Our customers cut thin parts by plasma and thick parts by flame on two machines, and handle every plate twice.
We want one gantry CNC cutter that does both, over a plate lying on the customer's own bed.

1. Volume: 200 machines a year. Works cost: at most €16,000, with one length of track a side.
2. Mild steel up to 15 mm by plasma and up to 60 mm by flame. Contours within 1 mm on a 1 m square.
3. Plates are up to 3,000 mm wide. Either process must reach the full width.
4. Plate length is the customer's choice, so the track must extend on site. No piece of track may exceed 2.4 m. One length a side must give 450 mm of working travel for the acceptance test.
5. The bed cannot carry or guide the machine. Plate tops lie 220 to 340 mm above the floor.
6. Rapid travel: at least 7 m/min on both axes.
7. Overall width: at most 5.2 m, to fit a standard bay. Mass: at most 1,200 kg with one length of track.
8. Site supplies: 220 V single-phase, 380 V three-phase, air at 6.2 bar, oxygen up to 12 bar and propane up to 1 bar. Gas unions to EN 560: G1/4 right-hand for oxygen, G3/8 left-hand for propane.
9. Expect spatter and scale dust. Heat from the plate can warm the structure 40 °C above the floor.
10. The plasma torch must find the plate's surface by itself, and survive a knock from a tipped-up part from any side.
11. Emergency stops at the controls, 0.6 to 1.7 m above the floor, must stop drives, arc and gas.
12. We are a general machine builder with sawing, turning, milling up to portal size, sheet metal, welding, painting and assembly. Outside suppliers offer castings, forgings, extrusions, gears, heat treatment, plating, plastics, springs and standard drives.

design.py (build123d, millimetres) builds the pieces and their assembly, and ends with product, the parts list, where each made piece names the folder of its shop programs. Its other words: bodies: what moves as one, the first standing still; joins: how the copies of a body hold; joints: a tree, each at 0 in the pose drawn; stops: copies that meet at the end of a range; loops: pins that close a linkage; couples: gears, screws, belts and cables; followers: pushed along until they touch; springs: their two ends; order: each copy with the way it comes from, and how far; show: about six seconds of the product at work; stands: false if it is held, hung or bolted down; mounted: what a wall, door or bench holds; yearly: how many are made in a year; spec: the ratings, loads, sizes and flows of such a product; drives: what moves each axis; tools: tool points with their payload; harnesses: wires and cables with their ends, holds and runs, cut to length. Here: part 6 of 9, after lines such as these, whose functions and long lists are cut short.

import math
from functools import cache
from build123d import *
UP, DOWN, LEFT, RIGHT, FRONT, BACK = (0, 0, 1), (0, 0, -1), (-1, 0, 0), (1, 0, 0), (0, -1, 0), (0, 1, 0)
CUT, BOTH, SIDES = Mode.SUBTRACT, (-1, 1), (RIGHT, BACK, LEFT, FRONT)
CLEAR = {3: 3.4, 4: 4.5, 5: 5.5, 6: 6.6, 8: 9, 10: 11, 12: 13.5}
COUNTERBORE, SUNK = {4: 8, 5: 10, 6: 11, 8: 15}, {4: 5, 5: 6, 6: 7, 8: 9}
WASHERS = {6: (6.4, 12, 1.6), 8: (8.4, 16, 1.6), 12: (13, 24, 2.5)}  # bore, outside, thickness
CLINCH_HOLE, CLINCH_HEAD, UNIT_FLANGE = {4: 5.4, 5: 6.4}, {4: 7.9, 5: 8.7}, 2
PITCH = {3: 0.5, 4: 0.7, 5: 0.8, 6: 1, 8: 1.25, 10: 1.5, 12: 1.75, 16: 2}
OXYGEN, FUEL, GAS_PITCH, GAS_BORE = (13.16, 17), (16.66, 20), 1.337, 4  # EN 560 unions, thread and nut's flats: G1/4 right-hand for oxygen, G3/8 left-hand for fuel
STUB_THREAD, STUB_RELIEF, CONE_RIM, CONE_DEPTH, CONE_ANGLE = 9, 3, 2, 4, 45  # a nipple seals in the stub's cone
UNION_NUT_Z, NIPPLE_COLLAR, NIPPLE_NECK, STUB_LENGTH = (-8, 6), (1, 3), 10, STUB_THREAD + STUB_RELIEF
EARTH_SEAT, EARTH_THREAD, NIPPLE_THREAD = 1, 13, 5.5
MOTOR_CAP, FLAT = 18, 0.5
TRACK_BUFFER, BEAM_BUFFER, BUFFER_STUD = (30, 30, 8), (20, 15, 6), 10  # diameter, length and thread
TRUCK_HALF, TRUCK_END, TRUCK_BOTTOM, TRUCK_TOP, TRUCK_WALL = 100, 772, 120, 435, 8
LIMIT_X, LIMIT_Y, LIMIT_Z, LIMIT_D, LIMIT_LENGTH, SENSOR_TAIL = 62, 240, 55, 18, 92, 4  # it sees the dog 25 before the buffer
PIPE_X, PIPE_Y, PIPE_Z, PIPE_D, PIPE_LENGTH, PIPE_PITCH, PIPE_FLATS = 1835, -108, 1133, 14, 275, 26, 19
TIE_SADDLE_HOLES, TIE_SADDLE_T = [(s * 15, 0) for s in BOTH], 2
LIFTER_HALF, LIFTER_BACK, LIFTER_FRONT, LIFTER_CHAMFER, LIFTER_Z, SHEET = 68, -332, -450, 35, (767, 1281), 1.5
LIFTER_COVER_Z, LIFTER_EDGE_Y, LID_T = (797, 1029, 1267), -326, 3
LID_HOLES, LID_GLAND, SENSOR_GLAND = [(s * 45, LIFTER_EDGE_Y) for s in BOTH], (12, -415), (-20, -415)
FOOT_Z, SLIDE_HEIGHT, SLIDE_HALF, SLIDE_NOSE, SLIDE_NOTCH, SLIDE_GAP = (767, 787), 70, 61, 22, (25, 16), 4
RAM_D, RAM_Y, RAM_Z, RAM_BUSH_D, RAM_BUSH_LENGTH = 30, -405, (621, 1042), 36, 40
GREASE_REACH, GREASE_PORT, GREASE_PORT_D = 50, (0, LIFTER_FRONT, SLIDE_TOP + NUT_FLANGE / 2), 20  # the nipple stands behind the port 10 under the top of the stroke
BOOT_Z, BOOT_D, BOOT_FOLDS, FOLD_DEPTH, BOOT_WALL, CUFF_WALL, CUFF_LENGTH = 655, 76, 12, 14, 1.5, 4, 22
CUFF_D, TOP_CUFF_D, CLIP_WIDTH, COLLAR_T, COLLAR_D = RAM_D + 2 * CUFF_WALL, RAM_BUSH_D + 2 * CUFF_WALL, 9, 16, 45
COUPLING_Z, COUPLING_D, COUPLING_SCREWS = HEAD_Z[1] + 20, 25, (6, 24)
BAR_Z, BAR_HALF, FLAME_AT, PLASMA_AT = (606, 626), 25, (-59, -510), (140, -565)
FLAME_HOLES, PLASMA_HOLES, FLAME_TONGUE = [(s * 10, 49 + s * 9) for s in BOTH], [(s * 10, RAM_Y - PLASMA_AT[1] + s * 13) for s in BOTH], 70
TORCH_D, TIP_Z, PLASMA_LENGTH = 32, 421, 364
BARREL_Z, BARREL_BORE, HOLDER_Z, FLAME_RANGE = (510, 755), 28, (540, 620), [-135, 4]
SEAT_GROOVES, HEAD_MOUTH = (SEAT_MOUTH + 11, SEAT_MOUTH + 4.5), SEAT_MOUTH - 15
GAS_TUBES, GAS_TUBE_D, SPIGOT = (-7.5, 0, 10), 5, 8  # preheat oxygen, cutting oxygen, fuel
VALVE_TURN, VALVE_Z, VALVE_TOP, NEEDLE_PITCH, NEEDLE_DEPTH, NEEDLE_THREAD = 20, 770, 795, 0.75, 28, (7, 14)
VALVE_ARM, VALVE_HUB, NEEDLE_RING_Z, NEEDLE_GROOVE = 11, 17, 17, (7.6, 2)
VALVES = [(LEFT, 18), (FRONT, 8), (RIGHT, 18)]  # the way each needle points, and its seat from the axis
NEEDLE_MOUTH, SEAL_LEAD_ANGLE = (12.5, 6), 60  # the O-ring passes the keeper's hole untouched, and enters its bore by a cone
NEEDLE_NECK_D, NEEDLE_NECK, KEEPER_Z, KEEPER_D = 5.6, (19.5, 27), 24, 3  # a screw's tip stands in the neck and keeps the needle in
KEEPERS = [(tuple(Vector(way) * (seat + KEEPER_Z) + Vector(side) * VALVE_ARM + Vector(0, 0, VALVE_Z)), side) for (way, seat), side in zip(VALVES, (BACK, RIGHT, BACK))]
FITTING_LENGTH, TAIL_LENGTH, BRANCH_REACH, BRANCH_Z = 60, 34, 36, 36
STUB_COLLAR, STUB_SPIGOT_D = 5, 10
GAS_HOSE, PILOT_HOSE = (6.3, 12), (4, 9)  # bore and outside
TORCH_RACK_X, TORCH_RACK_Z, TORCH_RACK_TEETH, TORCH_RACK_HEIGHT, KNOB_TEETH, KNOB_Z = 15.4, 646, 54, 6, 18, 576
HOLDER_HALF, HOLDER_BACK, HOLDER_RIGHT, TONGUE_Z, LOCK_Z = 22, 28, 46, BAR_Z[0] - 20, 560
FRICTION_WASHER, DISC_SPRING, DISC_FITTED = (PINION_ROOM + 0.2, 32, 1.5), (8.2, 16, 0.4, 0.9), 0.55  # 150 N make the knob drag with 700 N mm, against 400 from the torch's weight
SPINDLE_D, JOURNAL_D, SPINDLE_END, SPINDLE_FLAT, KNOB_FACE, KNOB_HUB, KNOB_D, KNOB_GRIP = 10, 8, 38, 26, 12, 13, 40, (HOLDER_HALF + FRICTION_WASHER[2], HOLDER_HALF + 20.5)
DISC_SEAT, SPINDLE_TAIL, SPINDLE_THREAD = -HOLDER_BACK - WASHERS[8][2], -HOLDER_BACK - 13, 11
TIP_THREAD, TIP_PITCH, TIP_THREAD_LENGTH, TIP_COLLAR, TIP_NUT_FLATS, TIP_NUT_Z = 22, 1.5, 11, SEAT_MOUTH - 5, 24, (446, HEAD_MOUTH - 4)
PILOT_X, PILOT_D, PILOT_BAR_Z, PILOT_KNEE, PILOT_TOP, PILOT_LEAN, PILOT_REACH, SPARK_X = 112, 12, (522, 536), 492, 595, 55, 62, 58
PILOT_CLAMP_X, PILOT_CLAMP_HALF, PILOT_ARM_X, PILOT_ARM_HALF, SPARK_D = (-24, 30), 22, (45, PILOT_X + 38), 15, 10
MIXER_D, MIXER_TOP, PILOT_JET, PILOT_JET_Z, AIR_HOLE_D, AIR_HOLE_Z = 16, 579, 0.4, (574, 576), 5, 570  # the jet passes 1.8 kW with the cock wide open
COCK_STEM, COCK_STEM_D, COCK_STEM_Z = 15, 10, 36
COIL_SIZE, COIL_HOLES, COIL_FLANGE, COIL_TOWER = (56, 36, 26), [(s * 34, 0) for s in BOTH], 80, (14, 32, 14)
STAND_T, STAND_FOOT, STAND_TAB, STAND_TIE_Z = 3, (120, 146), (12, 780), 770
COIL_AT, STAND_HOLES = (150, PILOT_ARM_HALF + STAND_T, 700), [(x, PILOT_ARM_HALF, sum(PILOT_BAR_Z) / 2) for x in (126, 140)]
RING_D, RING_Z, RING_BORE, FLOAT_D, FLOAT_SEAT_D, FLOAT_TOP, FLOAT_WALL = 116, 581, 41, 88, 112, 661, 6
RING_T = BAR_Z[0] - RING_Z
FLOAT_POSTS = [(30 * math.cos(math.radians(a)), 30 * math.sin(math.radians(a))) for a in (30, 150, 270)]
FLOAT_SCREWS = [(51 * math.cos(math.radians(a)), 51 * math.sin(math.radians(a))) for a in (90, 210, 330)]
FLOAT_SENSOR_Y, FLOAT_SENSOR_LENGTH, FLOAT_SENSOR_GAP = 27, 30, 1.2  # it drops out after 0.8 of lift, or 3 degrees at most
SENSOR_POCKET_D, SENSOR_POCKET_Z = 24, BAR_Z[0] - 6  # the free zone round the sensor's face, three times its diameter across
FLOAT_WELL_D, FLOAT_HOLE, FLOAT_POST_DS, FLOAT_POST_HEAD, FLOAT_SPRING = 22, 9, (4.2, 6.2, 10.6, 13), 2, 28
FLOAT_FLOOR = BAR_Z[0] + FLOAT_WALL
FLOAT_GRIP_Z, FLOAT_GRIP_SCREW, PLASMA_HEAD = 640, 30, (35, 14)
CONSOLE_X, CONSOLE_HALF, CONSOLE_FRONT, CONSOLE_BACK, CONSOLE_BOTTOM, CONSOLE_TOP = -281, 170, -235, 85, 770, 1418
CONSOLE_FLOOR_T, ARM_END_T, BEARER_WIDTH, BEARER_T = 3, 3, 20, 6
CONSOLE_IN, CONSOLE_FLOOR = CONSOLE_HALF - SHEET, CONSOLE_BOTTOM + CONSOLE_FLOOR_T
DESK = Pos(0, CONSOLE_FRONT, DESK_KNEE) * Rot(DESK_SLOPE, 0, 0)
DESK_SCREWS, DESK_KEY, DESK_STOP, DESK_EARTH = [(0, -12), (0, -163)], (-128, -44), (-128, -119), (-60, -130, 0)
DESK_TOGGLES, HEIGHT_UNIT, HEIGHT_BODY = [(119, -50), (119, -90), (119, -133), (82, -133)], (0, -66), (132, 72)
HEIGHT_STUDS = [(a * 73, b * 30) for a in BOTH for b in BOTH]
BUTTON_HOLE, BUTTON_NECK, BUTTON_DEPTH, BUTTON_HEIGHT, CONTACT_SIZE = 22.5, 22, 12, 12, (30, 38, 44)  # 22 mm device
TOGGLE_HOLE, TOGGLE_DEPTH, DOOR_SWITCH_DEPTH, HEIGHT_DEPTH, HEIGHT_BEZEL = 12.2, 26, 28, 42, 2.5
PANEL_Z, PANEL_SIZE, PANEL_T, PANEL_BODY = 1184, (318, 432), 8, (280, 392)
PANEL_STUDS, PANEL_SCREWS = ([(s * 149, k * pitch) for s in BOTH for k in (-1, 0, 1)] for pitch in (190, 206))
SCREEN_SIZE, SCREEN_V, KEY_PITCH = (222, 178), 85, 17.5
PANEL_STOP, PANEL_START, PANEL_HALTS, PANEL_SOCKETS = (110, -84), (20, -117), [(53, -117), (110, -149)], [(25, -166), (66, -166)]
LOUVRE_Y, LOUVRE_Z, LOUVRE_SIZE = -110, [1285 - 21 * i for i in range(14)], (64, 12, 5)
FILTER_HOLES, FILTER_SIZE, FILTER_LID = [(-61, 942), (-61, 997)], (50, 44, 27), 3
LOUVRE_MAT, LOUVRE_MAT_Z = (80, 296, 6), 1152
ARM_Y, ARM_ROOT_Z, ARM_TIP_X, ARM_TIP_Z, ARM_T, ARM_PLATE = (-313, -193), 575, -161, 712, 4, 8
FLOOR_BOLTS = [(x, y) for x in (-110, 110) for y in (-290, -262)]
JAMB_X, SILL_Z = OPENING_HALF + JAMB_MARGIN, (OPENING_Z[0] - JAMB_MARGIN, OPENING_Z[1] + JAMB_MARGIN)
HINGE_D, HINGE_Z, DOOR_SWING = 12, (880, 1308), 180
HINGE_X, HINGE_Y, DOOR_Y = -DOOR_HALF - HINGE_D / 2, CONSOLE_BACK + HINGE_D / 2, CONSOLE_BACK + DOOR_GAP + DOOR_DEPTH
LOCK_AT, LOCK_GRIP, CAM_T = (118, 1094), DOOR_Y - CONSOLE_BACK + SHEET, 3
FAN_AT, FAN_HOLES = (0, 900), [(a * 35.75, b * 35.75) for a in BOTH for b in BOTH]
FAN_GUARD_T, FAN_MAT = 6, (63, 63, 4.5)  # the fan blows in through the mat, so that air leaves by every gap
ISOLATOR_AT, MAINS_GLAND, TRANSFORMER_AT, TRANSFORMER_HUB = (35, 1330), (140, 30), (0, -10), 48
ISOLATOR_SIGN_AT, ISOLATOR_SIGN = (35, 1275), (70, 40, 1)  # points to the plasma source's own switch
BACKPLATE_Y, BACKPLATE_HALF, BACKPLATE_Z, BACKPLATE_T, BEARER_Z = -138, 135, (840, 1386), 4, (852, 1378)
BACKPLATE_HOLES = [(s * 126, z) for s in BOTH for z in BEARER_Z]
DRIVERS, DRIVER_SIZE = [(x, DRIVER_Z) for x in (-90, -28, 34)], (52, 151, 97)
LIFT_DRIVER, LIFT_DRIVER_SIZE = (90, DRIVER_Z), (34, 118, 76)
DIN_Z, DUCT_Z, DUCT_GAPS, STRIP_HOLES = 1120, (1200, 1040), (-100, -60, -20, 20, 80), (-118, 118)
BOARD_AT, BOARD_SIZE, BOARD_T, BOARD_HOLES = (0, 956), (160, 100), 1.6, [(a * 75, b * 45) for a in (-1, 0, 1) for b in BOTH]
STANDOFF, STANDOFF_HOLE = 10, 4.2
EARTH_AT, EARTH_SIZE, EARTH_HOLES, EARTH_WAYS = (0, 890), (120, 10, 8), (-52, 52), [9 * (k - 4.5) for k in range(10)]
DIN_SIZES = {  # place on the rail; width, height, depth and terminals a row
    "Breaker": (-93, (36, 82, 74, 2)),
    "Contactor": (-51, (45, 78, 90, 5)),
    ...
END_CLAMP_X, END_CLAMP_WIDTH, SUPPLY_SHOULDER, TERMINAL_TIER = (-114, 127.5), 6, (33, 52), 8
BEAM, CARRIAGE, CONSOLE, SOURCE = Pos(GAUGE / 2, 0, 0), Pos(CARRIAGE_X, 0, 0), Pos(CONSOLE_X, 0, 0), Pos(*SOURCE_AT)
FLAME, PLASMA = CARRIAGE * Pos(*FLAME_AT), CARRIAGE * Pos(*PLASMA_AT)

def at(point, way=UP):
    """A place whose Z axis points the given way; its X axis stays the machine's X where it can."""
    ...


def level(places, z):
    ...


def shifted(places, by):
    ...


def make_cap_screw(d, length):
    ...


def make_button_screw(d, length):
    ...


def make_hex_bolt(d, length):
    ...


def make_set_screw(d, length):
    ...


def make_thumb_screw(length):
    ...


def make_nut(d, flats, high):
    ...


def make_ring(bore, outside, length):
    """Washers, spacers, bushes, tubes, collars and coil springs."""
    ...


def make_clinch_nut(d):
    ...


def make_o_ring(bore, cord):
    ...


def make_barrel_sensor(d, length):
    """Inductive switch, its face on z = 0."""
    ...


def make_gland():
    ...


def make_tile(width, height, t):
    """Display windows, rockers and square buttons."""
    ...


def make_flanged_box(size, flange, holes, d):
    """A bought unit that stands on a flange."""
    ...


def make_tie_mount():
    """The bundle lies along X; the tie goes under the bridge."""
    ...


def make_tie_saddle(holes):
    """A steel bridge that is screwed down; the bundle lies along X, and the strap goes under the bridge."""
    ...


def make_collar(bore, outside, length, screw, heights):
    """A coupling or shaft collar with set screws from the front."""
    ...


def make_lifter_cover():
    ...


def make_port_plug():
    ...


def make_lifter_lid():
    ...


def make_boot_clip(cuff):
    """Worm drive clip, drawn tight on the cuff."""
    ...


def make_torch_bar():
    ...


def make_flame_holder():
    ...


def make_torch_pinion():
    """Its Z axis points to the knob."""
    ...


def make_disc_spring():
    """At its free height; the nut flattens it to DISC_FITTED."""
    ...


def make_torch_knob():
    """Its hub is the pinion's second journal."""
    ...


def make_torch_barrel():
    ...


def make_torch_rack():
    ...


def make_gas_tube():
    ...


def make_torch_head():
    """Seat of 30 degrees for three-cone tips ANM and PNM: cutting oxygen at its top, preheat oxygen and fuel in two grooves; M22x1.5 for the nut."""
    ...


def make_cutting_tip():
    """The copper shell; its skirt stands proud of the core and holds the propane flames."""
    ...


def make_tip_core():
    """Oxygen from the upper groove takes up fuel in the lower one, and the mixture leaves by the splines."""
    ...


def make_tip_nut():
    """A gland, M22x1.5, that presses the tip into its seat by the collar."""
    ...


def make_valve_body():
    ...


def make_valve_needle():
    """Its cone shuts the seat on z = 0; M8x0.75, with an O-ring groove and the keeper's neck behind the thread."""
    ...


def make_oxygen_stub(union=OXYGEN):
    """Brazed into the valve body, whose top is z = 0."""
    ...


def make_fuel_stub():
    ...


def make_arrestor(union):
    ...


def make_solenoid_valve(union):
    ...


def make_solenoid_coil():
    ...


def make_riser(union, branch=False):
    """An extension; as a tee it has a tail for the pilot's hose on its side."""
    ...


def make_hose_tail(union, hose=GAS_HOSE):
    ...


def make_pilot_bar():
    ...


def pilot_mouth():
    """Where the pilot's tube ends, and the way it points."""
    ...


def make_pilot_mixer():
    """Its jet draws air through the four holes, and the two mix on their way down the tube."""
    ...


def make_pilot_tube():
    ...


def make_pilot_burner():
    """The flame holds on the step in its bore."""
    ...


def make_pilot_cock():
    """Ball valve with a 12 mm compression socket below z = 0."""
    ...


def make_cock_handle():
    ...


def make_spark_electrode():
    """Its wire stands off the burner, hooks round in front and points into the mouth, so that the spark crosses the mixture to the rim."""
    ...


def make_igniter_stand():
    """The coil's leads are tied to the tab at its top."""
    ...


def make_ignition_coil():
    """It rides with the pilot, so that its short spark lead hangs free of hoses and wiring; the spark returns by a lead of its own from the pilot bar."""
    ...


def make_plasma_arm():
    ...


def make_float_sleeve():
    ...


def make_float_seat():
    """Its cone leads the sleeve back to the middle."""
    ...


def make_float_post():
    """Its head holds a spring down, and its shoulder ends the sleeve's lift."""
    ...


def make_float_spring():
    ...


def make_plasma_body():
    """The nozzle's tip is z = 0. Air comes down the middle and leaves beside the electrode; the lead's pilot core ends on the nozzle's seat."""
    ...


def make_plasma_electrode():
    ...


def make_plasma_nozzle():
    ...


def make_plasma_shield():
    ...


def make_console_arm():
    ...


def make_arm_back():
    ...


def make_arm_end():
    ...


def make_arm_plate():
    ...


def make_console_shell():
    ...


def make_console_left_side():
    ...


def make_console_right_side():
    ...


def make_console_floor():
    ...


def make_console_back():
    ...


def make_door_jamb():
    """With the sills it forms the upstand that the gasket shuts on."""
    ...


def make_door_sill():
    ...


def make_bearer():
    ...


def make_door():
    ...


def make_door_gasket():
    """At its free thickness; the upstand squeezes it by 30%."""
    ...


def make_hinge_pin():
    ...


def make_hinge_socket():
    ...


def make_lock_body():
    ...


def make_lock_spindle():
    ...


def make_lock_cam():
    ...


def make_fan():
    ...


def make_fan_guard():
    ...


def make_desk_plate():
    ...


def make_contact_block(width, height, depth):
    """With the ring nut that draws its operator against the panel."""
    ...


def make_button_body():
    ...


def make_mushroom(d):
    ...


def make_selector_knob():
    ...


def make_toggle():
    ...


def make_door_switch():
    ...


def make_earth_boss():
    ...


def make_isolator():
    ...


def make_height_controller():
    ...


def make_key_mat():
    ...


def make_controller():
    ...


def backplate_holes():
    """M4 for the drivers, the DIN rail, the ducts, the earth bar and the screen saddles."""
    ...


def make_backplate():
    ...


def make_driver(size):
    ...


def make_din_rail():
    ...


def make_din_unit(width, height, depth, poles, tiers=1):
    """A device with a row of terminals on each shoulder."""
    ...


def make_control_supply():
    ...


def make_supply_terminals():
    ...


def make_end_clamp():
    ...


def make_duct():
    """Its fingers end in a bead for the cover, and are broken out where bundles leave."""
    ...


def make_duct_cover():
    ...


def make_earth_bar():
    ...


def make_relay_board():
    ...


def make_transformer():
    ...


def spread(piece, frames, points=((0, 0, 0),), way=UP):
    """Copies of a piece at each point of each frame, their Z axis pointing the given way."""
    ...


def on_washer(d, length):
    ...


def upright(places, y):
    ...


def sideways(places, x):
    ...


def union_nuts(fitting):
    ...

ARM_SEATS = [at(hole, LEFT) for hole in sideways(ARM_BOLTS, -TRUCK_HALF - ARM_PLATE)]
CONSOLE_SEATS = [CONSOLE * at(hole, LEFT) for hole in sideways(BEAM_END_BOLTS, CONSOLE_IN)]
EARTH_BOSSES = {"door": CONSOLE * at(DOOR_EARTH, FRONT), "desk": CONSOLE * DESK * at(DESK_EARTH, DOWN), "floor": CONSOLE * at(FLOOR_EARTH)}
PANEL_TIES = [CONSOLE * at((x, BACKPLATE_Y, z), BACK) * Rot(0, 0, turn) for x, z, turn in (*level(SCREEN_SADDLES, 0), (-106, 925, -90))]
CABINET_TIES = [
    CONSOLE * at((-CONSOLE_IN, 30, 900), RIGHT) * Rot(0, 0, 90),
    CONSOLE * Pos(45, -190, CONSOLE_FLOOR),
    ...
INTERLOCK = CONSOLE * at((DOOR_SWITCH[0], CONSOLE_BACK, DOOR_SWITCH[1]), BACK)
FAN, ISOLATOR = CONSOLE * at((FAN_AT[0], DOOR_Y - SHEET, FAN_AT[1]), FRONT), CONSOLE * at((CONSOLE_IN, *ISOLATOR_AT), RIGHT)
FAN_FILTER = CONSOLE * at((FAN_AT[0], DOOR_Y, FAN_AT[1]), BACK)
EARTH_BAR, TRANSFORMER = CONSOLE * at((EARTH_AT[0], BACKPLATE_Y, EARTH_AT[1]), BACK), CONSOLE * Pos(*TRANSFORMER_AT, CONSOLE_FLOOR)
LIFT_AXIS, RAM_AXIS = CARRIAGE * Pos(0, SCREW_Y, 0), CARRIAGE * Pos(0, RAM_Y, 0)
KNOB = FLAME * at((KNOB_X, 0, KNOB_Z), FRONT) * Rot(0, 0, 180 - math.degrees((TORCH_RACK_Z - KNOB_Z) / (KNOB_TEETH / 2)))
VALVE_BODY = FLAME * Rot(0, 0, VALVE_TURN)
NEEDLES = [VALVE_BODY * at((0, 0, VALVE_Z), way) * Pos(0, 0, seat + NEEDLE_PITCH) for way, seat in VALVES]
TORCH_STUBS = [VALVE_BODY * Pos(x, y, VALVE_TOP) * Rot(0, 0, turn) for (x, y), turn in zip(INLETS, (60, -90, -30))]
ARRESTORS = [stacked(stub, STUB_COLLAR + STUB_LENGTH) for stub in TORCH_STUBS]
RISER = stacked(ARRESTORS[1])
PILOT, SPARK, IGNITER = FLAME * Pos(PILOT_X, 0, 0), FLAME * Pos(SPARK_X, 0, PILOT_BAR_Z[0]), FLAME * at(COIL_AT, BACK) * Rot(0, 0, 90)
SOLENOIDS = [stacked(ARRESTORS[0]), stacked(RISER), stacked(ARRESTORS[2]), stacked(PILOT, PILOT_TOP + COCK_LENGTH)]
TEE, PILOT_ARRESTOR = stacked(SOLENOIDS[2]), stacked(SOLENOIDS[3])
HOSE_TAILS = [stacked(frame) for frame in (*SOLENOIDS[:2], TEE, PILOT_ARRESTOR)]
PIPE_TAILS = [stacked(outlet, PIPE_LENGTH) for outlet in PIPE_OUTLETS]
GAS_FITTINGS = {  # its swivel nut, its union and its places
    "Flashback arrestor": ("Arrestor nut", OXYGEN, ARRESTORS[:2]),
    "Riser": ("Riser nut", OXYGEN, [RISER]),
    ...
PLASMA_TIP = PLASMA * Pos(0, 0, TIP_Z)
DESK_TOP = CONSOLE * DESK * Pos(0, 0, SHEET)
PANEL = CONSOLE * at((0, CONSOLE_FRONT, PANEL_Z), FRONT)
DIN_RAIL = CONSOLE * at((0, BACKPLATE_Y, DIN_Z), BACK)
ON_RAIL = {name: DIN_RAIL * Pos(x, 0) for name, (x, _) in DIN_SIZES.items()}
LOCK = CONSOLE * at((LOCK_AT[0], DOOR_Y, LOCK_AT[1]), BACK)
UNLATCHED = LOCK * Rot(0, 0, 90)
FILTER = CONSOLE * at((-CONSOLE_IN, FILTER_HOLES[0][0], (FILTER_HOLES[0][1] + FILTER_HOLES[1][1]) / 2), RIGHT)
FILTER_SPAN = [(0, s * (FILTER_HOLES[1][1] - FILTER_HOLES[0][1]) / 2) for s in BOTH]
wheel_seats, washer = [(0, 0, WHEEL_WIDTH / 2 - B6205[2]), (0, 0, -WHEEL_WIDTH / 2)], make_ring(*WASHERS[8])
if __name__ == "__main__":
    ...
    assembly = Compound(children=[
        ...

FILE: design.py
        RAM_AXIS * Pos(0, 0, FOOT_Z[0] - (CUFF_LENGTH + CLIP_WIDTH) / 2) * make_boot_clip(TOP_CUFF_D),  # Bellows top clip-1
        RAM_AXIS * Pos(0, 0, BOOT_Z - COLLAR_T) * make_collar(RAM_D, COLLAR_D, COLLAR_T, 8, [COLLAR_T / 2]),  # Ram collar-1
        RAM_AXIS * at((0, -RAM_D / 2 - 10, BOOT_Z - COLLAR_T / 2), FRONT) * make_set_screw(8, 10),  # Collar set screw-1
        CARRIAGE * make_lifter_cover(),  # Lifter cover-1
        CARRIAGE * at(GREASE_PORT, FRONT) * make_port_plug(),  # Grease port plug-1
        *spread(make_button_screw(4, 8), [CARRIAGE * at((s * (LIFTER_HALF + SHEET), LIFTER_EDGE_Y, z), (s, 0, 0)) for s in BOTH for z in LIFTER_COVER_Z]),  # Lifter cover screw
        CARRIAGE * make_lifter_lid(),  # Lifter lid-1
        *spread(make_button_screw(4, 10), [CARRIAGE], level(LID_HOLES, LIFTER_Z[1] + LID_T)),  # Lid screw
        *spread(make_gland(), [CARRIAGE], level([LID_GLAND, SENSOR_GLAND], LIFTER_Z[1] + LID_T)),  # Gland
        *spread(make_nut(16, 22, 5), [CARRIAGE], level([LID_GLAND, SENSOR_GLAND], LIFTER_Z[1]), DOWN),  # Gland nut
        CARRIAGE * make_torch_bar(),  # Torch bar-1
        *spread(make_cap_screw(6, 25), [CARRIAGE], level(shifted(FLAME_HOLES, FLAME_AT) + shifted(PLASMA_HOLES, PLASMA_AT), BAR_Z[1] - SUNK[6])),  # Holder screw
        FLAME * make_flame_holder(),  # Flame holder-1
        KNOB * make_torch_pinion(),  # Torch pinion-1
        KNOB * make_torch_knob(),  # Torch knob-1
        KNOB * at((SPINDLE_D / 2 - FLAT + 12, 0, sum(KNOB_GRIP) / 2), RIGHT) * make_set_screw(5, 12),  # Knob set screw-1
        KNOB * Pos(0, 0, HOLDER_HALF) * make_ring(*FRICTION_WASHER),  # Friction washer-1
        KNOB * Pos(0, 0, DISC_SEAT) * washer,  # Spindle washer-1
        KNOB * at((0, 0, DISC_SEAT), DOWN) * make_disc_spring(),  # Disc spring-1
        KNOB * at((0, 0, DISC_SEAT - DISC_FITTED), DOWN) * make_nut(8, 13, 8),  # Spindle lock nut-1
        FLAME * at((0, TORCH_D / 2 + 16, LOCK_Z), BACK) * make_thumb_screw(16),  # Torch lock screw-1
        FLAME * make_torch_barrel(),  # Torch barrel-1
        FLAME * Pos(TORCH_RACK_X, 0, TORCH_RACK_Z) * make_torch_rack(),  # Torch rack-1
        *spread(make_gas_tube(), [VALVE_BODY], [(x, 0, BARREL_Z[0]) for x in GAS_TUBES]),  # Gas tube
        VALVE_BODY * make_torch_head(),  # Torch head-1
        VALVE_BODY * make_cutting_tip(),  # Cutting tip-1
        VALVE_BODY * make_tip_core(),  # Tip core-1
        VALVE_BODY * make_tip_nut(),  # Tip nut-1
        VALVE_BODY * make_valve_body(),  # Valve body-1
        *spread(make_valve_needle(), NEEDLES),  # Valve needle
        *spread(make_o_ring(7.5, 1.5), NEEDLES, [(0, 0, NEEDLE_RING_Z)]),  # Needle O-ring
        *spread(make_cap_screw(KEEPER_D, 8), [VALVE_BODY * at(*keeper) for keeper in KEEPERS]),  # Needle keeper screw
        *spread(make_oxygen_stub(), TORCH_STUBS[:2]),  # Oxygen stub
        *spread(make_arrestor(OXYGEN), ARRESTORS[:2]),  # Flashback arrestor
        *union_nuts("Flashback arrestor"),  # Arrestor nut
        RISER * make_riser(OXYGEN),  # Riser-1
        *union_nuts("Riser"),  # Riser nut
        *spread(make_solenoid_valve(OXYGEN), SOLENOIDS[:2]),  # Solenoid valve
        *spread(make_solenoid_coil(), SOLENOIDS[:2]),  # Solenoid coil
        *union_nuts("Solenoid valve"),  # Solenoid nut
        *spread(make_hose_tail(OXYGEN), HOSE_TAILS[:2] + PIPE_TAILS[:2]),  # Hose tail
        *union_nuts("Hose tail"),  # Hose nut
        TORCH_STUBS[2] * make_fuel_stub(),  # Fuel stub-1
        *spread(make_arrestor(FUEL), [ARRESTORS[2], PILOT_ARRESTOR]),  # Fuel flashback arrestor
        *union_nuts("Fuel flashback arrestor"),  # Fuel arrestor nut
        *spread(make_solenoid_valve(FUEL), SOLENOIDS[2:]),  # Fuel solenoid valve
        *spread(make_solenoid_coil(), SOLENOIDS[2:]),  # Fuel solenoid coil
        *union_nuts("Fuel solenoid valve"),  # Fuel solenoid nut
        TEE * make_riser(FUEL, branch=True),  # Fuel tee-1
        *union_nuts("Fuel tee"),  # Fuel tee nut
        *spread(make_hose_tail(FUEL), [HOSE_TAILS[2], PIPE_TAILS[2]]),  # Fuel hose tail
        *union_nuts("Fuel hose tail"),  # Fuel hose nut
        HOSE_TAILS[3] * make_hose_tail(FUEL, PILOT_HOSE),  # Pilot hose tail-1
        *union_nuts("Pilot hose tail"),  # Pilot hose nut
        FLAME * make_pilot_bar(),  # Pilot bar-1
        FLAME * at((-TORCH_D / 2 - 8, 0, sum(PILOT_BAR_Z) / 2), LEFT) * make_set_screw(5, 8),  # Pilot set screw-1
        *spread(make_set_screw(5, 8), [FLAME], level([(SPARK_X, -SPARK_D / 2 - 8), (PILOT_X, -MIXER_D / 2 - 8)], sum(PILOT_BAR_Z) / 2), FRONT),  # Pilot set screw
        PILOT * make_pilot_mixer(),  # Pilot mixer-1
        PILOT * make_pilot_tube(),  # Pilot tube-1
        PILOT * at(*pilot_mouth()) * make_pilot_burner(),  # Pilot burner-1
        PILOT * Pos(0, 0, PILOT_TOP) * make_pilot_cock(),  # Pilot cock-1
        PILOT * at((0, -COCK_STEM, PILOT_TOP + COCK_STEM_Z), FRONT) * make_cock_handle(),  # Pilot cock handle-1
        SPARK * make_spark_electrode(),  # Spark electrode-1
        FLAME * make_igniter_stand(),  # Igniter stand-1
        *spread(make_cap_screw(5, 12), [FLAME * Pos(0, STAND_T, 0)], STAND_HOLES, BACK),  # Stand screw
        IGNITER * make_ignition_coil(),  # Ignition coil-1
        *spread(make_button_screw(4, 6), [IGNITER], level(COIL_HOLES, UNIT_FLANGE)),  # Coil screw
        PLASMA * make_plasma_arm(),  # Plasma arm-1
        PLASMA * make_float_sleeve(),  # Float sleeve-1
        PLASMA * make_float_seat(),  # Float seat-1
        *spread(make_float_post(), [PLASMA], level(FLOAT_POSTS, BAR_Z[0])),  # Float post
        *spread(make_cap_screw(4, 45), [PLASMA], level(FLOAT_POSTS, FLOAT_FLOOR + FLOAT_SPRING + FLOAT_POST_HEAD)),  # Float post screw
        *spread(make_float_spring(), [PLASMA], level(FLOAT_POSTS, FLOAT_FLOOR)),  # Float spring
        *spread(make_cap_screw(5, 16), [PLASMA], level(FLOAT_SCREWS, BAR_Z[0] + FLOAT_WALL)),  # Float seat screw
        PLASMA * at((0, FLOAT_SENSOR_Y, BAR_Z[0] - FLOAT_SENSOR_GAP), DOWN) * make_barrel_sensor(8, FLOAT_SENSOR_LENGTH),  # Float sensor-1
        PLASMA * at((0, FLOAT_SENSOR_Y, RING_Z), DOWN) * make_nut(8, 13, 4),  # Sensor lock nut-1
        PLASMA * at((0, TORCH_D / 2 - 0.02 + FLOAT_GRIP_SCREW, FLOAT_GRIP_Z), BACK) * make_thumb_screw(FLOAT_GRIP_SCREW),  # Plasma lock screw-1
        PLASMA_TIP * make_plasma_body(),  # Plasma torch body-1
        PLASMA_TIP * make_plasma_electrode(),  # Plasma electrode-1
        PLASMA_TIP * make_plasma_nozzle(),  # Plasma nozzle-1
        PLASMA_TIP * make_plasma_shield(),  # Plasma shield-1
        CONSOLE * make_console_arm(),  # Console arm-1
        CONSOLE * make_arm_back(),  # Arm back-1
        CONSOLE * Pos(ARM_TIP_X, 0, 0) * make_arm_end(),  # Arm end-1
        Pos(-TRUCK_HALF, 0, 0) * make_arm_plate(),  # Arm plate-1
        *spread(washer, ARM_SEATS),  # Arm washer
        *spread(on_washer(8, 20), ARM_SEATS),  # Arm bolt
        CONSOLE * make_console_shell(),  # Console shell-1
        CONSOLE * make_console_left_side(),  # Console left side-1
        CONSOLE * make_console_right_side(),  # Console right side-1
        CONSOLE * make_console_floor(),  # Console floor-1
        CONSOLE * make_console_back(),  # Console back-1
        *spread(make_door_jamb(), [CONSOLE], [(s * JAMB_X, CONSOLE_BACK, 0) for s in BOTH]),  # Door jamb
        *spread(make_door_sill(), [CONSOLE], [(0, CONSOLE_BACK, z) for z in SILL_Z]),  # Door sill
        *spread(make_bearer(), [CONSOLE], [(0, BACKPLATE_Y - BACKPLATE_T, z) for z in BEARER_Z], BACK),  # Bearer
        *spread(make_button_screw(6, 16), [CONSOLE], level(FLOOR_BOLTS, CONSOLE_FLOOR)),  # Console floor screw
        *spread(make_nut(6, 10, 5.2), [CONSOLE], level(FLOOR_BOLTS, CONSOLE_BOTTOM - ARM_T), DOWN),  # Console floor nut
        *spread(washer, CONSOLE_SEATS),  # Console washer
        *spread(on_washer(8, 16), CONSOLE_SEATS),  # Console side bolt
        CONSOLE * make_door(),  # Door-1
        CONSOLE * make_door_gasket(),  # Door gasket-1
        *spread(make_hinge_pin(), [CONSOLE], [(HINGE_X, HINGE_Y, z) for z in HINGE_Z]),  # Hinge pin
        *spread(make_hinge_socket(), [CONSOLE], [(HINGE_X, HINGE_Y, z) for z in HINGE_Z]),  # Hinge socket
        LOCK * make_lock_body(),  # Lock body-1
        UNLATCHED * make_lock_spindle(),  # Lock spindle-1
        LOCK * at((0, 0, -SHEET), DOWN) * make_nut(BUTTON_NECK, 27, 4),  # Lock nut-1
        UNLATCHED * make_lock_cam(),  # Lock cam-1
        LOCK * at((0, 0, -LOCK_GRIP - CAM_T), DOWN) * make_button_screw(5, 8),  # Lock screw-1
        FAN * make_fan(),  # Fan-1
        FAN_FILTER * make_fan_guard(),  # Fan guard-1
        FAN_FILTER * make_tile(*FAN_MAT),  # Fan mat-1
        *spread(make_button_screw(4, 16), [FAN_FILTER], level(FAN_HOLES, FAN_GUARD_T)),  # Fan screw
        CONSOLE * at((CONSOLE_HALF, *ISOLATOR_AT), RIGHT) * make_isolator(),  # Isolator handle-1
        CONSOLE * at((CONSOLE_HALF, *ISOLATOR_SIGN_AT), RIGHT) * make_tile(*ISOLATOR_SIGN),  # Isolator sign-1
        ISOLATOR * make_contact_block(45, 45, 50),  # Isolator-1
        CONSOLE * at((*MAINS_GLAND, CONSOLE_BOTTOM), DOWN) * make_gland(),  # Gland-3
        CONSOLE * Pos(*MAINS_GLAND, CONSOLE_FLOOR) * make_nut(16, 22, 5),  # Gland nut-3
        CONSOLE * DESK * make_desk_plate(),  # Desk plate-1
        *spread(make_clinch_nut(4), [CONSOLE * DESK], level(DESK_SCREWS, -SHEET), DOWN),  # Desk nut
        *spread(make_button_screw(4, 8), [DESK_TOP], level(DESK_SCREWS, 0)),  # Desk screw
        DESK_TOP * Pos(*DESK_KEY) * make_button_body(),  # Selector body-1
        DESK_TOP * Pos(*DESK_KEY, BUTTON_HEIGHT) * make_selector_knob(),  # Selector knob-1
        DESK_TOP * Pos(*DESK_STOP) * make_button_body(),  # Stop button body-1
        DESK_TOP * Pos(*DESK_STOP, BUTTON_HEIGHT) * make_mushroom(40),  # Stop button head-1
        *spread(make_contact_block(*CONTACT_SIZE), [CONSOLE * DESK], level([DESK_KEY, DESK_STOP], 0)),  # Contact block
        *spread(make_toggle(), [DESK_TOP], level(DESK_TOGGLES, 0)),  # Toggle switch
        *spread(make_nut(12, 15, 2.5), [DESK_TOP], level(DESK_TOGGLES, 0)),  # Toggle nut
        DESK_TOP * Pos(*HEIGHT_UNIT) * make_height_controller(),  # Height controller-1
        DESK_TOP * Pos(*HEIGHT_UNIT) * Pos(0, 26, HEIGHT_BEZEL) * make_tile(38, 20, 1),  # Height display-1
        *spread(make_nut(3, 5.5, 2.4), [CONSOLE * DESK], level(shifted(HEIGHT_STUDS, HEIGHT_UNIT), 0), DOWN),  # Height controller nut
        PANEL * make_controller(),  # Controller-1
        PANEL * make_key_mat(),  # Controller keys-1
        PANEL * Pos(0, SCREEN_V, PANEL_T - 4) * make_tile(*SCREEN_SIZE, 2),  # Controller screen-1
        PANEL * Pos(*PANEL_STOP, PANEL_T) * make_tile(44, 44, 2),  # Controller stop collar-1
        PANEL * Pos(*PANEL_STOP, PANEL_T + 2) * make_mushroom(38),  # Controller stop head-1
        PANEL * Pos(*PANEL_START, PANEL_T) * make_tile(18, 16, 5),  # Controller start button-1
        *spread(make_tile(18, 16, 5), [PANEL], level(PANEL_HALTS, PANEL_T)),  # Controller red button
        *spread(make_ring(6, 12, 3), [PANEL], level(PANEL_SOCKETS, PANEL_T)),  # Controller socket
        *spread(make_nut(4, 7, 3.2), [PANEL], level(PANEL_STUDS, -SHEET), DOWN),  # Controller nut
        CONSOLE * make_backplate(),  # Backplate-1
        *spread(make_button_screw(5, 10), [CONSOLE], upright(BACKPLATE_HOLES, BACKPLATE_Y), BACK),  # Backplate screw
        *spread(make_driver(DRIVER_SIZE), [CONSOLE], upright(DRIVERS, BACKPLATE_Y), BACK),  # Travel driver
        *spread(make_driver(LIFT_DRIVER_SIZE), [CONSOLE], upright([LIFT_DRIVER], BACKPLATE_Y), BACK),  # Lift driver
        *spread(make_button_screw(4, 6), [CONSOLE], upright(backplate_holes()[0] + backplate_holes()[2], BACKPLATE_Y + UNIT_FLANGE) + upright(backplate_holes()[1], BACKPLATE_Y + 1), BACK),  # Panel screw
        DIN_RAIL * make_din_rail(),  # DIN rail-1
        ON_RAIL["Breaker"] * make_din_unit(*DIN_SIZES["Breaker"][1]),  # Breaker-1
        ON_RAIL["Contactor"] * make_din_unit(*DIN_SIZES["Contactor"][1]),  # Contactor-1
        ON_RAIL["Safety relay"] * make_din_unit(*DIN_SIZES["Safety relay"][1], tiers=2),  # Safety relay-1
        ON_RAIL["Control supply"] * make_control_supply(),  # Control supply-1
        *spread(make_supply_terminals(), [ON_RAIL["Control supply"] * Rot(0, 0, turn) for turn in (0, 180)]),  # Supply terminals
        ON_RAIL["Fuse block"] * make_din_unit(*DIN_SIZES["Fuse block"][1]),  # Fuse block-1
        ON_RAIL["Terminal strip"] * make_din_unit(*DIN_SIZES["Terminal strip"][1]),  # Terminal strip-1
        ON_RAIL["Control fuses"] * make_din_unit(*DIN_SIZES["Control fuses"][1]),  # Control fuses-1
        *spread(make_end_clamp(), [DIN_RAIL], [(x, 0, 0) for x in END_CLAMP_X]),  # End clamp
        *spread(make_duct(), [CONSOLE], [(0, BACKPLATE_Y, z) for z in DUCT_Z], BACK),  # Duct
        *spread(make_duct_cover(), [CONSOLE], [(0, BACKPLATE_Y, z) for z in DUCT_Z], BACK),  # Duct cover
        EARTH_BAR * make_earth_bar(),  # Earth bar-1
        *spread(make_tie_saddle(TIE_SADDLE_HOLES[:1]), PANEL_TIES[:2]),  # Screen saddle
        *spread(make_button_screw(4, 6), PANEL_TIES[:2], level(TIE_SADDLE_HOLES[:1], TIE_SADDLE_T)),  # Screen saddle screw
        PANEL_TIES[2] * make_tie_mount(),  # Panel tie mount-1
        *spread(make_tie_mount(), CABINET_TIES),  # Cabinet tie mount
        *spread(make_earth_boss(), EARTH_BOSSES.values()),  # Earth boss
        INTERLOCK * make_door_switch(),  # Door switch-1
        INTERLOCK * make_nut(12, 15, 2.5),  # Door switch nut-1
        CONSOLE * at((-CONSOLE_IN, LOUVRE_Y, LOUVRE_MAT_Z), RIGHT) * make_tile(*LOUVRE_MAT),  # Louvre mat-1
        *spread(make_button_screw(4, 12), [CONSOLE], upright(backplate_holes()[3], BACKPLATE_Y + EARTH_SIZE[2]), BACK),  # Earth bar screw
        *spread(make_ring(3, STANDOFF_HOLE, STANDOFF + BACKPLATE_T), [CONSOLE], upright(shifted(BOARD_HOLES, BOARD_AT), BACKPLATE_Y - BACKPLATE_T), BACK),  # Standoff
        CONSOLE * at((BOARD_AT[0], BACKPLATE_Y + STANDOFF, BOARD_AT[1]), BACK) * make_relay_board(),  # Relay board-1
        *spread(make_button_screw(3, 6), [CONSOLE], upright(shifted(BOARD_HOLES, BOARD_AT), BACKPLATE_Y + STANDOFF + BOARD_T), BACK),  # Board screw
        FILTER * make_flanged_box(FILTER_SIZE, (FILTER_SIZE[0], 66), FILTER_SPAN, CLEAR[4]),  # Mains filter-1

        FILTER * Pos(0, 0, FILTER_SIZE[2]) * make_tile(*FILTER_SIZE[:2], FILTER_LID),  # Filter terminals-1
        *spread(make_ring(4.3, 8, 0.5), [CONSOLE], sideways(FILTER_HOLES, -CONSOLE_HALF), LEFT),  # Filter washer
        *spread(make_button_screw(4, 8), [CONSOLE], sideways(FILTER_HOLES, -CONSOLE_HALF - 0.5), LEFT),  # Filter screw
        *spread(make_nut(4, 7, 3.2), [FILTER], level(FILTER_SPAN, UNIT_FLANGE)),  # Filter nut
        TRANSFORMER * make_transformer(),  # Transformer-1
        TRANSFORMER * at((0, 0, -CONSOLE_FLOOR_T), DOWN) * make_hex_bolt(6, 60),  # Transformer screw-1
        TRANSFORMER * Pos(0, 0, TRANSFORMER_HUB) * make_ring(*WASHERS[6]),  # Transformer washer-1
        TRANSFORMER * Pos(0, 0, TRANSFORMER_HUB + WASHERS[6][2]) * make_nut(6, 10, 5.2),  # Transformer nut-1
    ])


# ---------------------------------------------------------------- pieces

BLUE, GREY, BLACK = "#1440b4 paint", "#d0d3c2 paint", "#303236 paint"
S235, DC01, C45, ALUMINIUM, BRASS = "mild steel S235", "steel DC01", "steel C45", "aluminium 6061-T6", "brass C360"


def made(material, finish, *names, **more):
    return {name: {"folder": name.lower().replace(" ", "_"), "material": material, "finish": finish, **more} for name in names}


def bought(what, *names, **more):
    return {name: {"bought": what, **more} for name in names}


def unit(what, parts, threads=None):
    """The parts of one bought unit: name, finish, material, grams, and threads if it has any. Those given last are the first part's."""
    parts = [(*parts[0], threads) if threads else parts[0], *parts[1:]]
    return {name: {"bought": what, **dict(zip(("finish", "material", "grams", "threads"), values))} for name, *values in parts}


def threaded(d, pitch, starts, way, length, male=False):
    return [{"male": male, "d": d, "pitch": pitch, "from": list(start), "to": [a + length * b for a, b in zip(start, way)]} for start in starts]


def gas_threads(union, top=0):
    """The thread of a stub whose mouth is at top, or else of a swivel nut."""
    return [{**thread, "left": union == FUEL} for thread in threaded(union[0], GAS_PITCH, [(0, 0, top)], DOWN, STUB_THREAD if top else -UNION_NUT_Z[0], bool(top))]


def coupled(what, fitting, grams, *more, stub=True):
    """A bought gas fitting with its captive swivel nut."""
    nut, union, _ = GAS_FITTINGS[fitting]
    parts = [(fitting, "brass", BRASS, grams), (nut, "brass", BRASS, 17, gas_threads(union)), *more]
    return unit(f"{what}, {'G3/8 left-hand' if union == FUEL else 'G1/4'} swivel nut EN 560", parts, gas_threads(union, FITTING_LENGTH) if stub else None)


DARK = {"finish": "blackened steel"}
NECK_THREAD, RING_THREAD = threaded(BUTTON_NECK, 1, [(0, 0, -1)], DOWN, 11, True), threaded(BUTTON_NECK, 1, [(0, 0, 0)], DOWN, 12)
VALVE_THREADS = [
    *[t for way, seat in VALVES for t in threaded(8, NEEDLE_PITCH, [Vector(way) * (seat + NEEDLE_THREAD[0]) + Vector(0, 0, VALVE_Z)], way, NEEDLE_THREAD[1] - NEEDLE_THREAD[0])],
    *[t for mouth, side in KEEPERS for t in threaded(KEEPER_D, PITCH[KEEPER_D], [mouth], -Vector(side), VALVE_ARM - NEEDLE_MOUTH[0] / 2)],
]
PIECES = {
    **made(C45, BLACK, "Rail"),  # its milled head is masked
    **made(C45, "blackened steel", "Long rack", "Cross rack", "Long pinion", "Cross pinion", "Roller eccentric", "Pivot pin"),
    **made(C45, "blackened steel", "Torch pinion", threads=threaded(8, 1.25, [(0, 0, SPINDLE_TAIL)], UP, SPINDLE_THREAD, True)),
    **made(C45, "steel", "Wheel"),
    **made(C45, BLUE, "Axle"),
    **made(S235, "blackened steel", "Stop dog", "Striker", "Stop block", "Stop finger", "Swing plate", "Swing lug", "Swing block", "Swing stay"),
    **made(ALUMINIUM, "black anodised aluminium", "Motor mount"),
    **made(S235, "zinc steel", "Axle spacer", "Bearing spacer", "Lift spacer", "Roller washer", "Pinion washer", "Spring guide", "Bearing cap", "Igniter stand"),
    **made(S235, BLUE, "Truck outer side", "Truck inner side", "Truck deck", "Truck floor", "Truck end frame", "Truck bulkhead", "Truck cap", "Pivot lug", "Spring post", "Axle cap", "Axle flange"),
    **made(S235, BLUE, "Drive base", "Drive cheek", "Spring cheek", "Pivot block"),
    **made(S235, BLUE, "Beam channel", "Beam back", "Beam rib", "Beam conduit", "Beam left end", "Beam right end", "Beam foot", "Foot gusset", "Lifting boss", "Guide pad", "Rack pad", "Trough arm", "Shelf arm", "Shelf"),
    **made(DC01, BLUE, "Trough", "Hand hole cover"),
    **made(S235, GREY, "End cover", "Console arm", "Arm back", "Arm end", "Arm plate", "Console floor", "Bearer", "Door jamb", "Door sill"),
    **made(DC01, GREY, "Hood", "Hood back", "Console shell", "Console left side", "Console right side", "Console back", "Door", "Desk plate"),
    **made(DC01, BLACK, "Lifter cover"),
    **made("galvanised steel DX51D", "zinc steel", "Backplate"),
    **made(ALUMINIUM, "aluminium", "Carriage plate", "Lifter back", "Lifter foot", "Lifter head", "Lift motor seat", "Lift slide", "Lifter lid", "Pipe saddle", "Pipe cap"),
    **made(ALUMINIUM, "aluminium", "Torch bar", "Flame holder", "Pilot bar", "Float sleeve", "Float seat"),
    **made(ALUMINIUM, "aluminium", "Plasma arm", threads=threaded(8, 1, [(0, FLOAT_SENSOR_Y, SENSOR_POCKET_Z)], DOWN, SENSOR_POCKET_Z - RING_Z) + threaded(6, 1, level(PLASMA_HOLES, BAR_Z[0]), DOWN, RING_T) + threaded(5, 0.8, level(FLOAT_SCREWS, BAR_Z[0]), DOWN, 12) + threaded(4, 0.7, level(FLOAT_POSTS, BAR_Z[0]), DOWN, 11)),
    **made("free-cutting steel 11SMnPb30", "zinc steel", "Torch knob", "Float post"),
    **made("hardened shaft steel", "chrome", "Lift column", "Ram"),
    **made("spring steel", "blackened steel", "Mesh spring", "Cross spring", "Float spring"),
    **made("brass C260", "brass", "Gas pipe", "Torch barrel", "Gas tube", "Pilot tube", "Grease pipe"),
    **made(BRASS, "brass", "Torch rack", "Pilot burner", "Pilot mixer", "Mesh keeper"),
    **made("tool steel O1", "blackened steel", "Rail scraper"),
    **{name: made(BRASS, "brass", "Pipe inlet", threads=gas_threads(OXYGEN, PIPE_LENGTH))["Pipe inlet"] for name in ("Pipe inlet", "Pipe outlet")},
    **{name: made(BRASS, "brass", "Fuel inlet", threads=gas_threads(FUEL, PIPE_LENGTH))["Fuel inlet"] for name in ("Fuel inlet", "Fuel outlet")},
    **made(BRASS, "brass", "Oxygen stub", threads=gas_threads(OXYGEN, STUB_COLLAR + STUB_LENGTH)),
    **made(BRASS, "brass", "Fuel stub", threads=gas_threads(FUEL, STUB_COLLAR + STUB_LENGTH)),
    **made(BRASS, "brass", "Torch head", threads=threaded(TIP_THREAD, TIP_PITCH, [(0, 0, HEAD_MOUTH)], UP, TIP_THREAD_LENGTH)),
    **made(BRASS, "brass", "Tip nut", threads=threaded(TIP_THREAD, TIP_PITCH, [(0, 0, TIP_COLLAR)], DOWN, TIP_THREAD_LENGTH, True)),
    **made(BRASS, "brass", "Valve needle", threads=threaded(8, NEEDLE_PITCH, [(0, 0, 7.5)], UP, 6, True)),
    **made(BRASS, "brass", "Valve body", threads=VALVE_THREADS),
    **made("FR4", "green plastic", "Relay board"),
    **bought("ISO4762 M8x20", "Long rack screw"),
    **bought("ISO4762 M8x20", "Dog screw", **DARK),
    **bought("ISO4762 M8x25", "Mount screw"),
    **bought("ISO4762 M8x30", "Lifter screw"),
    **bought("ISO4762 M6x20", "Guide screw", "Block screw", "Torch bar screw", **DARK),
    **bought("ISO4762 M6x25", "Cross rack screw", "Stop block screw", "Finger screw", "Stay screw", "Ram screw", "Holder screw", **DARK),
    **bought("ISO4762 M6x16", "Pinion screw", **DARK),
    **bought("ISO4762 M5x55", "Pipe screw"),
    **bought("ISO4762 M5x20", "Travel motor screw", "Lifter plate screw"),
    **bought("ISO4762 M5x16", "Float seat screw"),
    **bought("ISO4762 M5x12", "Stand screw"),
    **bought("ISO4762 M4x45", "Float post screw"),
    **bought("ISO4762 M4x16", "Scraper screw", "Lead nut screw"),
    **bought("ISO4762 M4x12", "Lift motor screw"),
    **bought("ISO4762 M3x20", "Lift sensor screw"),
    **bought("ISO4762 M3x8", "Needle keeper screw"),
    **bought("ISO7380 M6x12", "End cover screw", **DARK),
    **bought("ISO7380 M6x16", "Console floor screw"),
    **bought("ISO7380 M5x16", "Chain screw"),
    **bought("ISO7380 M5x12", "Hood screw", "Chain end screw", **DARK),
    **bought("ISO7380 M5x10", "Backplate screw"),
    **bought("ISO7380 M5x8", "Trough screw", "Lock screw"),
    **bought("ISO7380 M4x25", "Limit switch screw"),
    **bought("ISO7380 M4x12", "Bearing cap screw", "Earth bar screw"),
    **bought("ISO7380 M4x16", "Fan screw"),
    **bought("ISO7380 M4x10", "Lid screw"),
    **bought("ISO7380 M4x8", "Lifter cover screw", "Divider screw", "Desk screw", "Hand hole screw"),
    **bought("ISO7380 M4x8", "Filter screw", **DARK),
    **bought("ISO7380 M4x6", "Panel screw", "Saddle screw", "Screen saddle screw", "Coil screw", "Source switch screw", **DARK),
    **bought("ISO7380 M3x6", "Board screw"),
    **bought("ISO10642 M6x30", "Reducer screw"),
    **bought("ISO10642 M8x20", "Axle screw", finish=BLUE),
    **bought("ISO4017 M12x50", "Roller bolt", **DARK),
    **bought("ISO4017 M12x30", "Foot bolt", **DARK),
    **bought("ISO4017 M10x120", "Mesh bolt"),
    **bought("ISO4017 M10x30", "Keeper bolt"),
    **bought("ISO4017 M8x35", "Striker bolt"),
    **bought("ISO4017 M8x20", "Arm bolt"),
    **bought("ISO4017 M8x16", "Source bolt", "Console side bolt"),
    **bought("ISO4017 M6x60", "Transformer screw"),
    **bought("ISO4017 M6x12", "Earth bolt"),
    **bought("ISO4026 M6x10", "Pinion set screw"),
    **bought("ISO4026 M6x12", "Pivot set screw"),
    **bought("ISO4026 M6x16", "Column set screw"),
    **bought("ISO4026 M8x10", "Collar set screw"),
    **bought("ISO4026 M4x8", "Coupling set screw"),
    **bought("ISO4026 M5x12", "Knob set screw", "Swing set screw"),
    **bought("ISO4026 M5x8", "Pilot set screw"),
    **bought("ISO4032 M6", "Reducer nut", "Console floor nut", "Transformer nut"),
    **bought("ISO4032 M5", "Chain nut"),
    **bought("ISO4032 M4", "Controller nut", "Filter nut"),
    **bought("ISO4032 M3", "Height controller nut"),
    **bought("ISO4035 M12x1", "Lift lock nut"),
    **bought("ISO4035 M10", "Mesh lock nut", "Mesh stop nut"),
    **bought("ISO4035 M8x1", "Sensor lock nut"),
    **bought("ISO7089 M12", "Foot washer", **DARK),
    **bought("ISO7089 M8", "Striker washer", "Source washer", "Arm washer", "Console washer", "Spindle washer"),
    **bought("ISO7089 M6", "Transformer washer"),
    **bought("toothed lock washer DIN 6798 A M6", "Earth washer", material="spring steel", finish="zinc steel"),
    **bought("toothed lock washer DIN 6798 J M4", "Filter washer", material="spring steel", **DARK),
    **bought("grease nipple DIN 71412 A M6", "Grease nipple", "Block nipple", material=S235, finish="zinc steel", threads=threaded(6, 1, [(0, 0, 0)], DOWN, NIPPLE_THREAD, True)),
    **bought("grease nipple extension M6 x 50", "Grease extension", material=S235, finish="zinc steel", threads=threaded(6, 1, [(0, 0, 0)], DOWN, NIPPLE_THREAD, True) + threaded(6, 1, [(0, 0, GREASE_REACH)], DOWN, NIPPLE_THREAD + 2)),
    **bought("push-in blanking plug for a hole of 20", "Grease port plug", material="rubber NBR", finish="black rubber"),
    **bought("ISO2338 16x120", "Swing pin"),
    **bought("ISO2338 10x24", "Foot dowel"),
    **bought("ISO2338 6x24", "Ram dowel"),
    **bought("fibre friction washer 21.2 x 32 x 1.5", "Friction washer", material="phenolic laminate", finish="#5a3a28 plastic"),
    **bought("disc spring DIN 2093 C 16, 16 x 8.2 x 0.4", "Disc spring", material="spring steel", flexible=True, **DARK),
    **bought("self-locking nut DIN 980 M8", "Spindle lock nut", material=S235, finish="zinc steel", threads=threaded(8, 1.25, [(0, 0, 0)], UP, 8)),
    **bought("CLINCH M5", "Hood nut"),
    **bought("CLINCH M4", "Desk nut", "Saddle nut"),
    **bought("STANDOFF M3x14", "Standoff"),
    **bought("ORING 7.5x1.5", "Needle O-ring", material="rubber FKM"),
    **bought("sensor lock nut M18x1", "Long limit nut", material=BRASS, finish="chrome", threads=threaded(LIMIT_D, 1, [(0, 0, 0)], UP, 4)),
    **bought("push-in cable bush for a hole of 50", "Cable bush", material="TPE", finish="black rubber"),
    **bought("push-in grommet for a hole of 12", "Grommet", material="TPE", finish="black rubber"),
    **bought("GLAND M16", "Gland", finish="white plastic"),
    **bought("gland lock nut M16x1.5", "Gland nut", material="PA6", finish="black plastic", threads=threaded(16, 1.5, [(0, 0, 0)], UP, 5)),
    **unit("sealed ball bearing 6205-2RS, 25x52x15", [(f"{name} {ring} ring", "steel", "bearing steel 100Cr6", grams) for name in ("Wheel bearing", "Side roller") for ring, grams in (("inner", 55), ("outer", 75))]),
    **unit("sealed ball bearing 6001-2RS, 12x28x8", [(f"Lift bearing {ring} ring", "steel", "bearing steel 100Cr6", grams) for ring, grams in (("inner", 7), ("outer", 15))]),
    **bought("circlip DIN 471 20 x 1.2", "Pivot circlip", material="spring steel", **DARK),
    **bought("knurled thumb screw DIN 464 M6x16", "Torch lock screw", material=S235, finish="zinc steel", threads=threaded(6, 1, [(0, 0, 0)], DOWN, 16, True)),
    **bought("knurled thumb screw DIN 464 M6x30", "Plasma lock screw", material=S235, finish="zinc steel", threads=threaded(6, 1, [(0, 0, 0)], DOWN, FLOAT_GRIP_SCREW, True)),
    **bought("self-adhesive cable tie mount 28 x 28", "Tie mount", "Lifter tie mount", "Truck tie mount", "Beam tie mount", "Trough tie mount", "Panel tie mount", "Cabinet tie mount", material="PA6", finish="white plastic"),
    **bought("screw-on steel cable tie saddle 42 x 16, two holes", "Hose saddle", material=DC01, finish="zinc steel"),
    **bought("screw-on steel screen saddle 31 x 16, one hole", "Screen saddle", material=DC01, finish="zinc steel"),
    **bought("screw-down (Stauffer) grease cup M8x1, 24 x 34", "Grease cup", material=BRASS, finish="chrome", grams=30, threads=threaded(8, 1, [(0, 0, 0)], DOWN, 7, True)),
    **bought("rubber buffer 30 x 30 with M8 stud", "Track buffer", material="rubber NR", finish="black rubber", grams=38, threads=threaded(8, 1.25, [(0, 0, 0)], DOWN, BUFFER_STUD, True)),
    **bought("rubber buffer 20 x 15 with M6 stud", "Beam buffer", material="rubber NR", finish="black rubber", grams=10, threads=threaded(6, 1, [(0, 0, 0)], DOWN, BUFFER_STUD, True)),
    **bought("buffer ring 16 x 28 x 15", "Lift buffer", material="rubber PU", finish="black rubber"),
    **bought("flanged bronze bush 20 x 23 x 22", "Pivot bush", material="phosphor bronze", finish="bronze"),
    **bought("flanged bronze bush with PTFE lining 16 x 18 x 17", "Swing bush", material="phosphor bronze", finish="bronze"),
    **bought("bronze bush 30 x 36 x 40", "Ram bush", material="phosphor bronze", finish="bronze"),
    **bought("linear ball bush LM16L, 16 x 28 x 70", "Ball bush", material="bearing steel 100Cr6", finish="steel", grams=145),
    **bought("beam coupling 25 x 30, bores 8", "Coupling", material=ALUMINIUM, finish="aluminium", threads=threaded(4, 0.7, [(0, -COUPLING_D / 2, z) for z in COUPLING_SCREWS], BACK, 8.5)),
    **bought("shaft collar DIN 705, 30 x 45 x 16", "Ram collar", material=S235, finish="zinc steel", threads=threaded(8, 1.25, [(0, -COLLAR_D / 2, COLLAR_T / 2)], BACK, 7.5)),
    **bought("rubber rod bellows 76, cuffs 30 and 36, 90 to 320 long", "Ram bellows", material="rubber CR", finish="black rubber", grams=90),
    **bought("worm drive hose clip 25 to 40, 9 wide", "Bellows clip", material=DC01, finish="zinc steel"),
    **bought("worm drive hose clip 32 to 50, 9 wide", "Bellows top clip", material=DC01, finish="zinc steel"),
    **bought("inductive proximity sensor M18, 24 V, 8 mm", "Long limit sensor", material=BRASS, finish="chrome", grams=95, threads=threaded(LIMIT_D, 1, [(0, 0, 0)], UP, LIMIT_LENGTH, True)),
    **bought("inductive proximity sensor M8, flush type, 24 V, 2 mm on all metals", "Float sensor", material=BRASS, finish="chrome", grams=12, threads=threaded(8, 1, [(0, 0, 0)], UP, 30, True)),
    **bought("inductive proximity sensor, block type, 24 V, 5 mm on all metals", "Lift sensor", material="ABS", finish="yellow plastic", grams=20),
